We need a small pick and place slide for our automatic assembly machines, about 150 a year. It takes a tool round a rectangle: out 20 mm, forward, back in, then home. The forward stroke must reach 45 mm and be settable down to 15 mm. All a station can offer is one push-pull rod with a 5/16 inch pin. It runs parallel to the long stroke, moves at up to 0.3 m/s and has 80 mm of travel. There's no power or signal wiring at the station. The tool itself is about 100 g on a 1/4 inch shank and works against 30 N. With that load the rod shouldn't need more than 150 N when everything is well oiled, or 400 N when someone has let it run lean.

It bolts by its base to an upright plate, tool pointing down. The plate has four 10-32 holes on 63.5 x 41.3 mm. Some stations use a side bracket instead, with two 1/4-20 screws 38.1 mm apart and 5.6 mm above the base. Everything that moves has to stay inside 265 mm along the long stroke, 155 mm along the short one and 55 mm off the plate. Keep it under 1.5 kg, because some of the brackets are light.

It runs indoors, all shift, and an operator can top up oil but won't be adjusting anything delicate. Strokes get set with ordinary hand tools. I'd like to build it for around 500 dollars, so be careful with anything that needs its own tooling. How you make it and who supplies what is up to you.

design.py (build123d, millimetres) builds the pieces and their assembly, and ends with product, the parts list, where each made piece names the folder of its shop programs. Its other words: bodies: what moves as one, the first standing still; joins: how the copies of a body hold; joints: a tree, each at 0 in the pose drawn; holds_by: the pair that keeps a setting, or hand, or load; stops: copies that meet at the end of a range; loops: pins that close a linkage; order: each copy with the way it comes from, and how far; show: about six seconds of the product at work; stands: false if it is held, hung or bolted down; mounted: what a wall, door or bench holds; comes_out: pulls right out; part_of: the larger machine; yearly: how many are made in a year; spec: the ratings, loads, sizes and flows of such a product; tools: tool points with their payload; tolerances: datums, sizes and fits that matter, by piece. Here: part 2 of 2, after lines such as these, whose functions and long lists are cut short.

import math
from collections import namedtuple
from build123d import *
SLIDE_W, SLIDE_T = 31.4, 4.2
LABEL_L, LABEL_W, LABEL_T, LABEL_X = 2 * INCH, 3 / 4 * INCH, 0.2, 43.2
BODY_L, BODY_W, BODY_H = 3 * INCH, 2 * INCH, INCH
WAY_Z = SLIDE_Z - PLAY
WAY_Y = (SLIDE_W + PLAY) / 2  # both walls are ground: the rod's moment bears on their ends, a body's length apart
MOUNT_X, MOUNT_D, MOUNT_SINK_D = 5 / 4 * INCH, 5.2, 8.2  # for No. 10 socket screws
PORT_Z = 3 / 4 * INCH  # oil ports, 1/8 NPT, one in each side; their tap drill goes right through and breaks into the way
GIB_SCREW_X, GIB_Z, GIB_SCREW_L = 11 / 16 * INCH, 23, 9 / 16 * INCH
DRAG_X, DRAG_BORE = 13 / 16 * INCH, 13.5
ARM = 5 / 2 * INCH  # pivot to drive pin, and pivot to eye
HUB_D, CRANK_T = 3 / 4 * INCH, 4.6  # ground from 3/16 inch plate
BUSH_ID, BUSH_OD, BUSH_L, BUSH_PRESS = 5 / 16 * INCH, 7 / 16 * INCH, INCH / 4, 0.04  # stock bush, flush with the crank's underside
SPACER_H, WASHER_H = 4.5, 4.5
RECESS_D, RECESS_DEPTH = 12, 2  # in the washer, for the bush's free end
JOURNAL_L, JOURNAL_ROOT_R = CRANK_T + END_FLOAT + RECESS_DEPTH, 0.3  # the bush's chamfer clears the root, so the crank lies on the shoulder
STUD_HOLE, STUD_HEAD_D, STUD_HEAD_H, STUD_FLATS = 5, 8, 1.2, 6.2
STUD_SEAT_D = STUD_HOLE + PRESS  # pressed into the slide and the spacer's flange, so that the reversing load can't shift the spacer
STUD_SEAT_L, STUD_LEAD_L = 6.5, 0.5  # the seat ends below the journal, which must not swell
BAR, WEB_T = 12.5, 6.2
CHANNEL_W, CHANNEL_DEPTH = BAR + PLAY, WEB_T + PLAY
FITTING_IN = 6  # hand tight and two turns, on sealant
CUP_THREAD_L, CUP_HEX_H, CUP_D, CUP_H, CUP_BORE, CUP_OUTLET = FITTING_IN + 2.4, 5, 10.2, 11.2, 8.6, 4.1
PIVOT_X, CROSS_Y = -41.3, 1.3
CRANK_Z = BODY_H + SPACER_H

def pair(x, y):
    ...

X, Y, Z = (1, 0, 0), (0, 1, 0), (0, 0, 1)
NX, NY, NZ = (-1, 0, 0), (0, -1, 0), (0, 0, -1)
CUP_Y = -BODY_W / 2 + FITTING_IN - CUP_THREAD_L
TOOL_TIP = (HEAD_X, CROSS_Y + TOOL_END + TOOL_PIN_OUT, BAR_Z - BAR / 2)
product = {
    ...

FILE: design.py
    "tolerances": {  # the faces that set the play of both guides, the crank's end float and the stud's press fit
        "Body": {"features": [{"at": [-DRAG_X, 0, WAY_Z], "place": 0.01, "ra": 0.8}, *[{"at": [x, y, GIB_Z], "place": 0.006, "ra": 0.8} for x, y in pair(MOUNT_X, WAY_Y)]]},
        "Main slide": {"features": [{"at": [LABEL_X, 0, 0], "place": 0.01, "ra": 0.4}, *[{"at": [x, y, SLIDE_T / 2], "place": 0.006, "ra": 0.4} for x, y in pair(LABEL_X, SLIDE_W / 2)]]},
        "Head": {"features": [{"at": at, "place": 0.006, "ra": 0.8} for at in ([0, 0, -CHANNEL_DEPTH], *([x, 0, -WEB_T / 2] for x in (-CHANNEL_W / 2, CHANNEL_W / 2)))]},
        "Cross slide": {"features": [{"at": at, "place": 0.006, "ra": 0.4} for at in ([0, BAR / 2, -WEB_T], *([x, 0, -WEB_T / 2] for x in (-BAR / 2, BAR / 2)))]},
        "Bell crank": {"features": [{"at": [(BUSH_OD + HUB_D) / 4, 0, CRANK_T], "place": 0.01, "ra": 0.8}]},
        "Pivot stud": {"features": [{"at": [STUD_SEAT_D / 2, 0, STUD_SEAT_L / 2], "size": "js7"}]},
        "Pivot spacer": {"features": [{"at": at, "place": 0.01} for at in ([HUB_D / 3, 0, SPACER_H], [(STUD_HOLE + BUSH_ID) / 4, 0, SPACER_H + JOURNAL_L])]},
        "Pivot washer": {"features": [{"at": [RECESS_D / 3, 0, RECESS_DEPTH], "place": 0.025}]},
    },
    "spec": {
        "grams": 1300,
        "size": [190, 131, 46],
        "mates": [["Body-1", "1/4-20"]],
        "flows": [{"of": "oil", "bar": 0, "in": [0, CUP_Y - CUP_H / 2, PORT_Z], "out": [0, FITTING_IN - BODY_W / 2 - 1, PORT_Z], "bore": 2}],  # by gravity, from the cup to the wick's end
        "work": [{"drive": "crank", "by": "motor", "out": "cross slide", "travel": 20, "newtons": 30}],
        "loads": [{"on": "Bell crank-1", "newtons": 580, "way": NX, "at": [PIVOT_X, -ARM, CRANK_Z + CRANK_T / 2]},  # picking up the main slide at full speed, on lean ways
                  {"on": "Tool pin-1", "newtons": 30, "way": X, "at": TOOL_TIP}],
    },
}
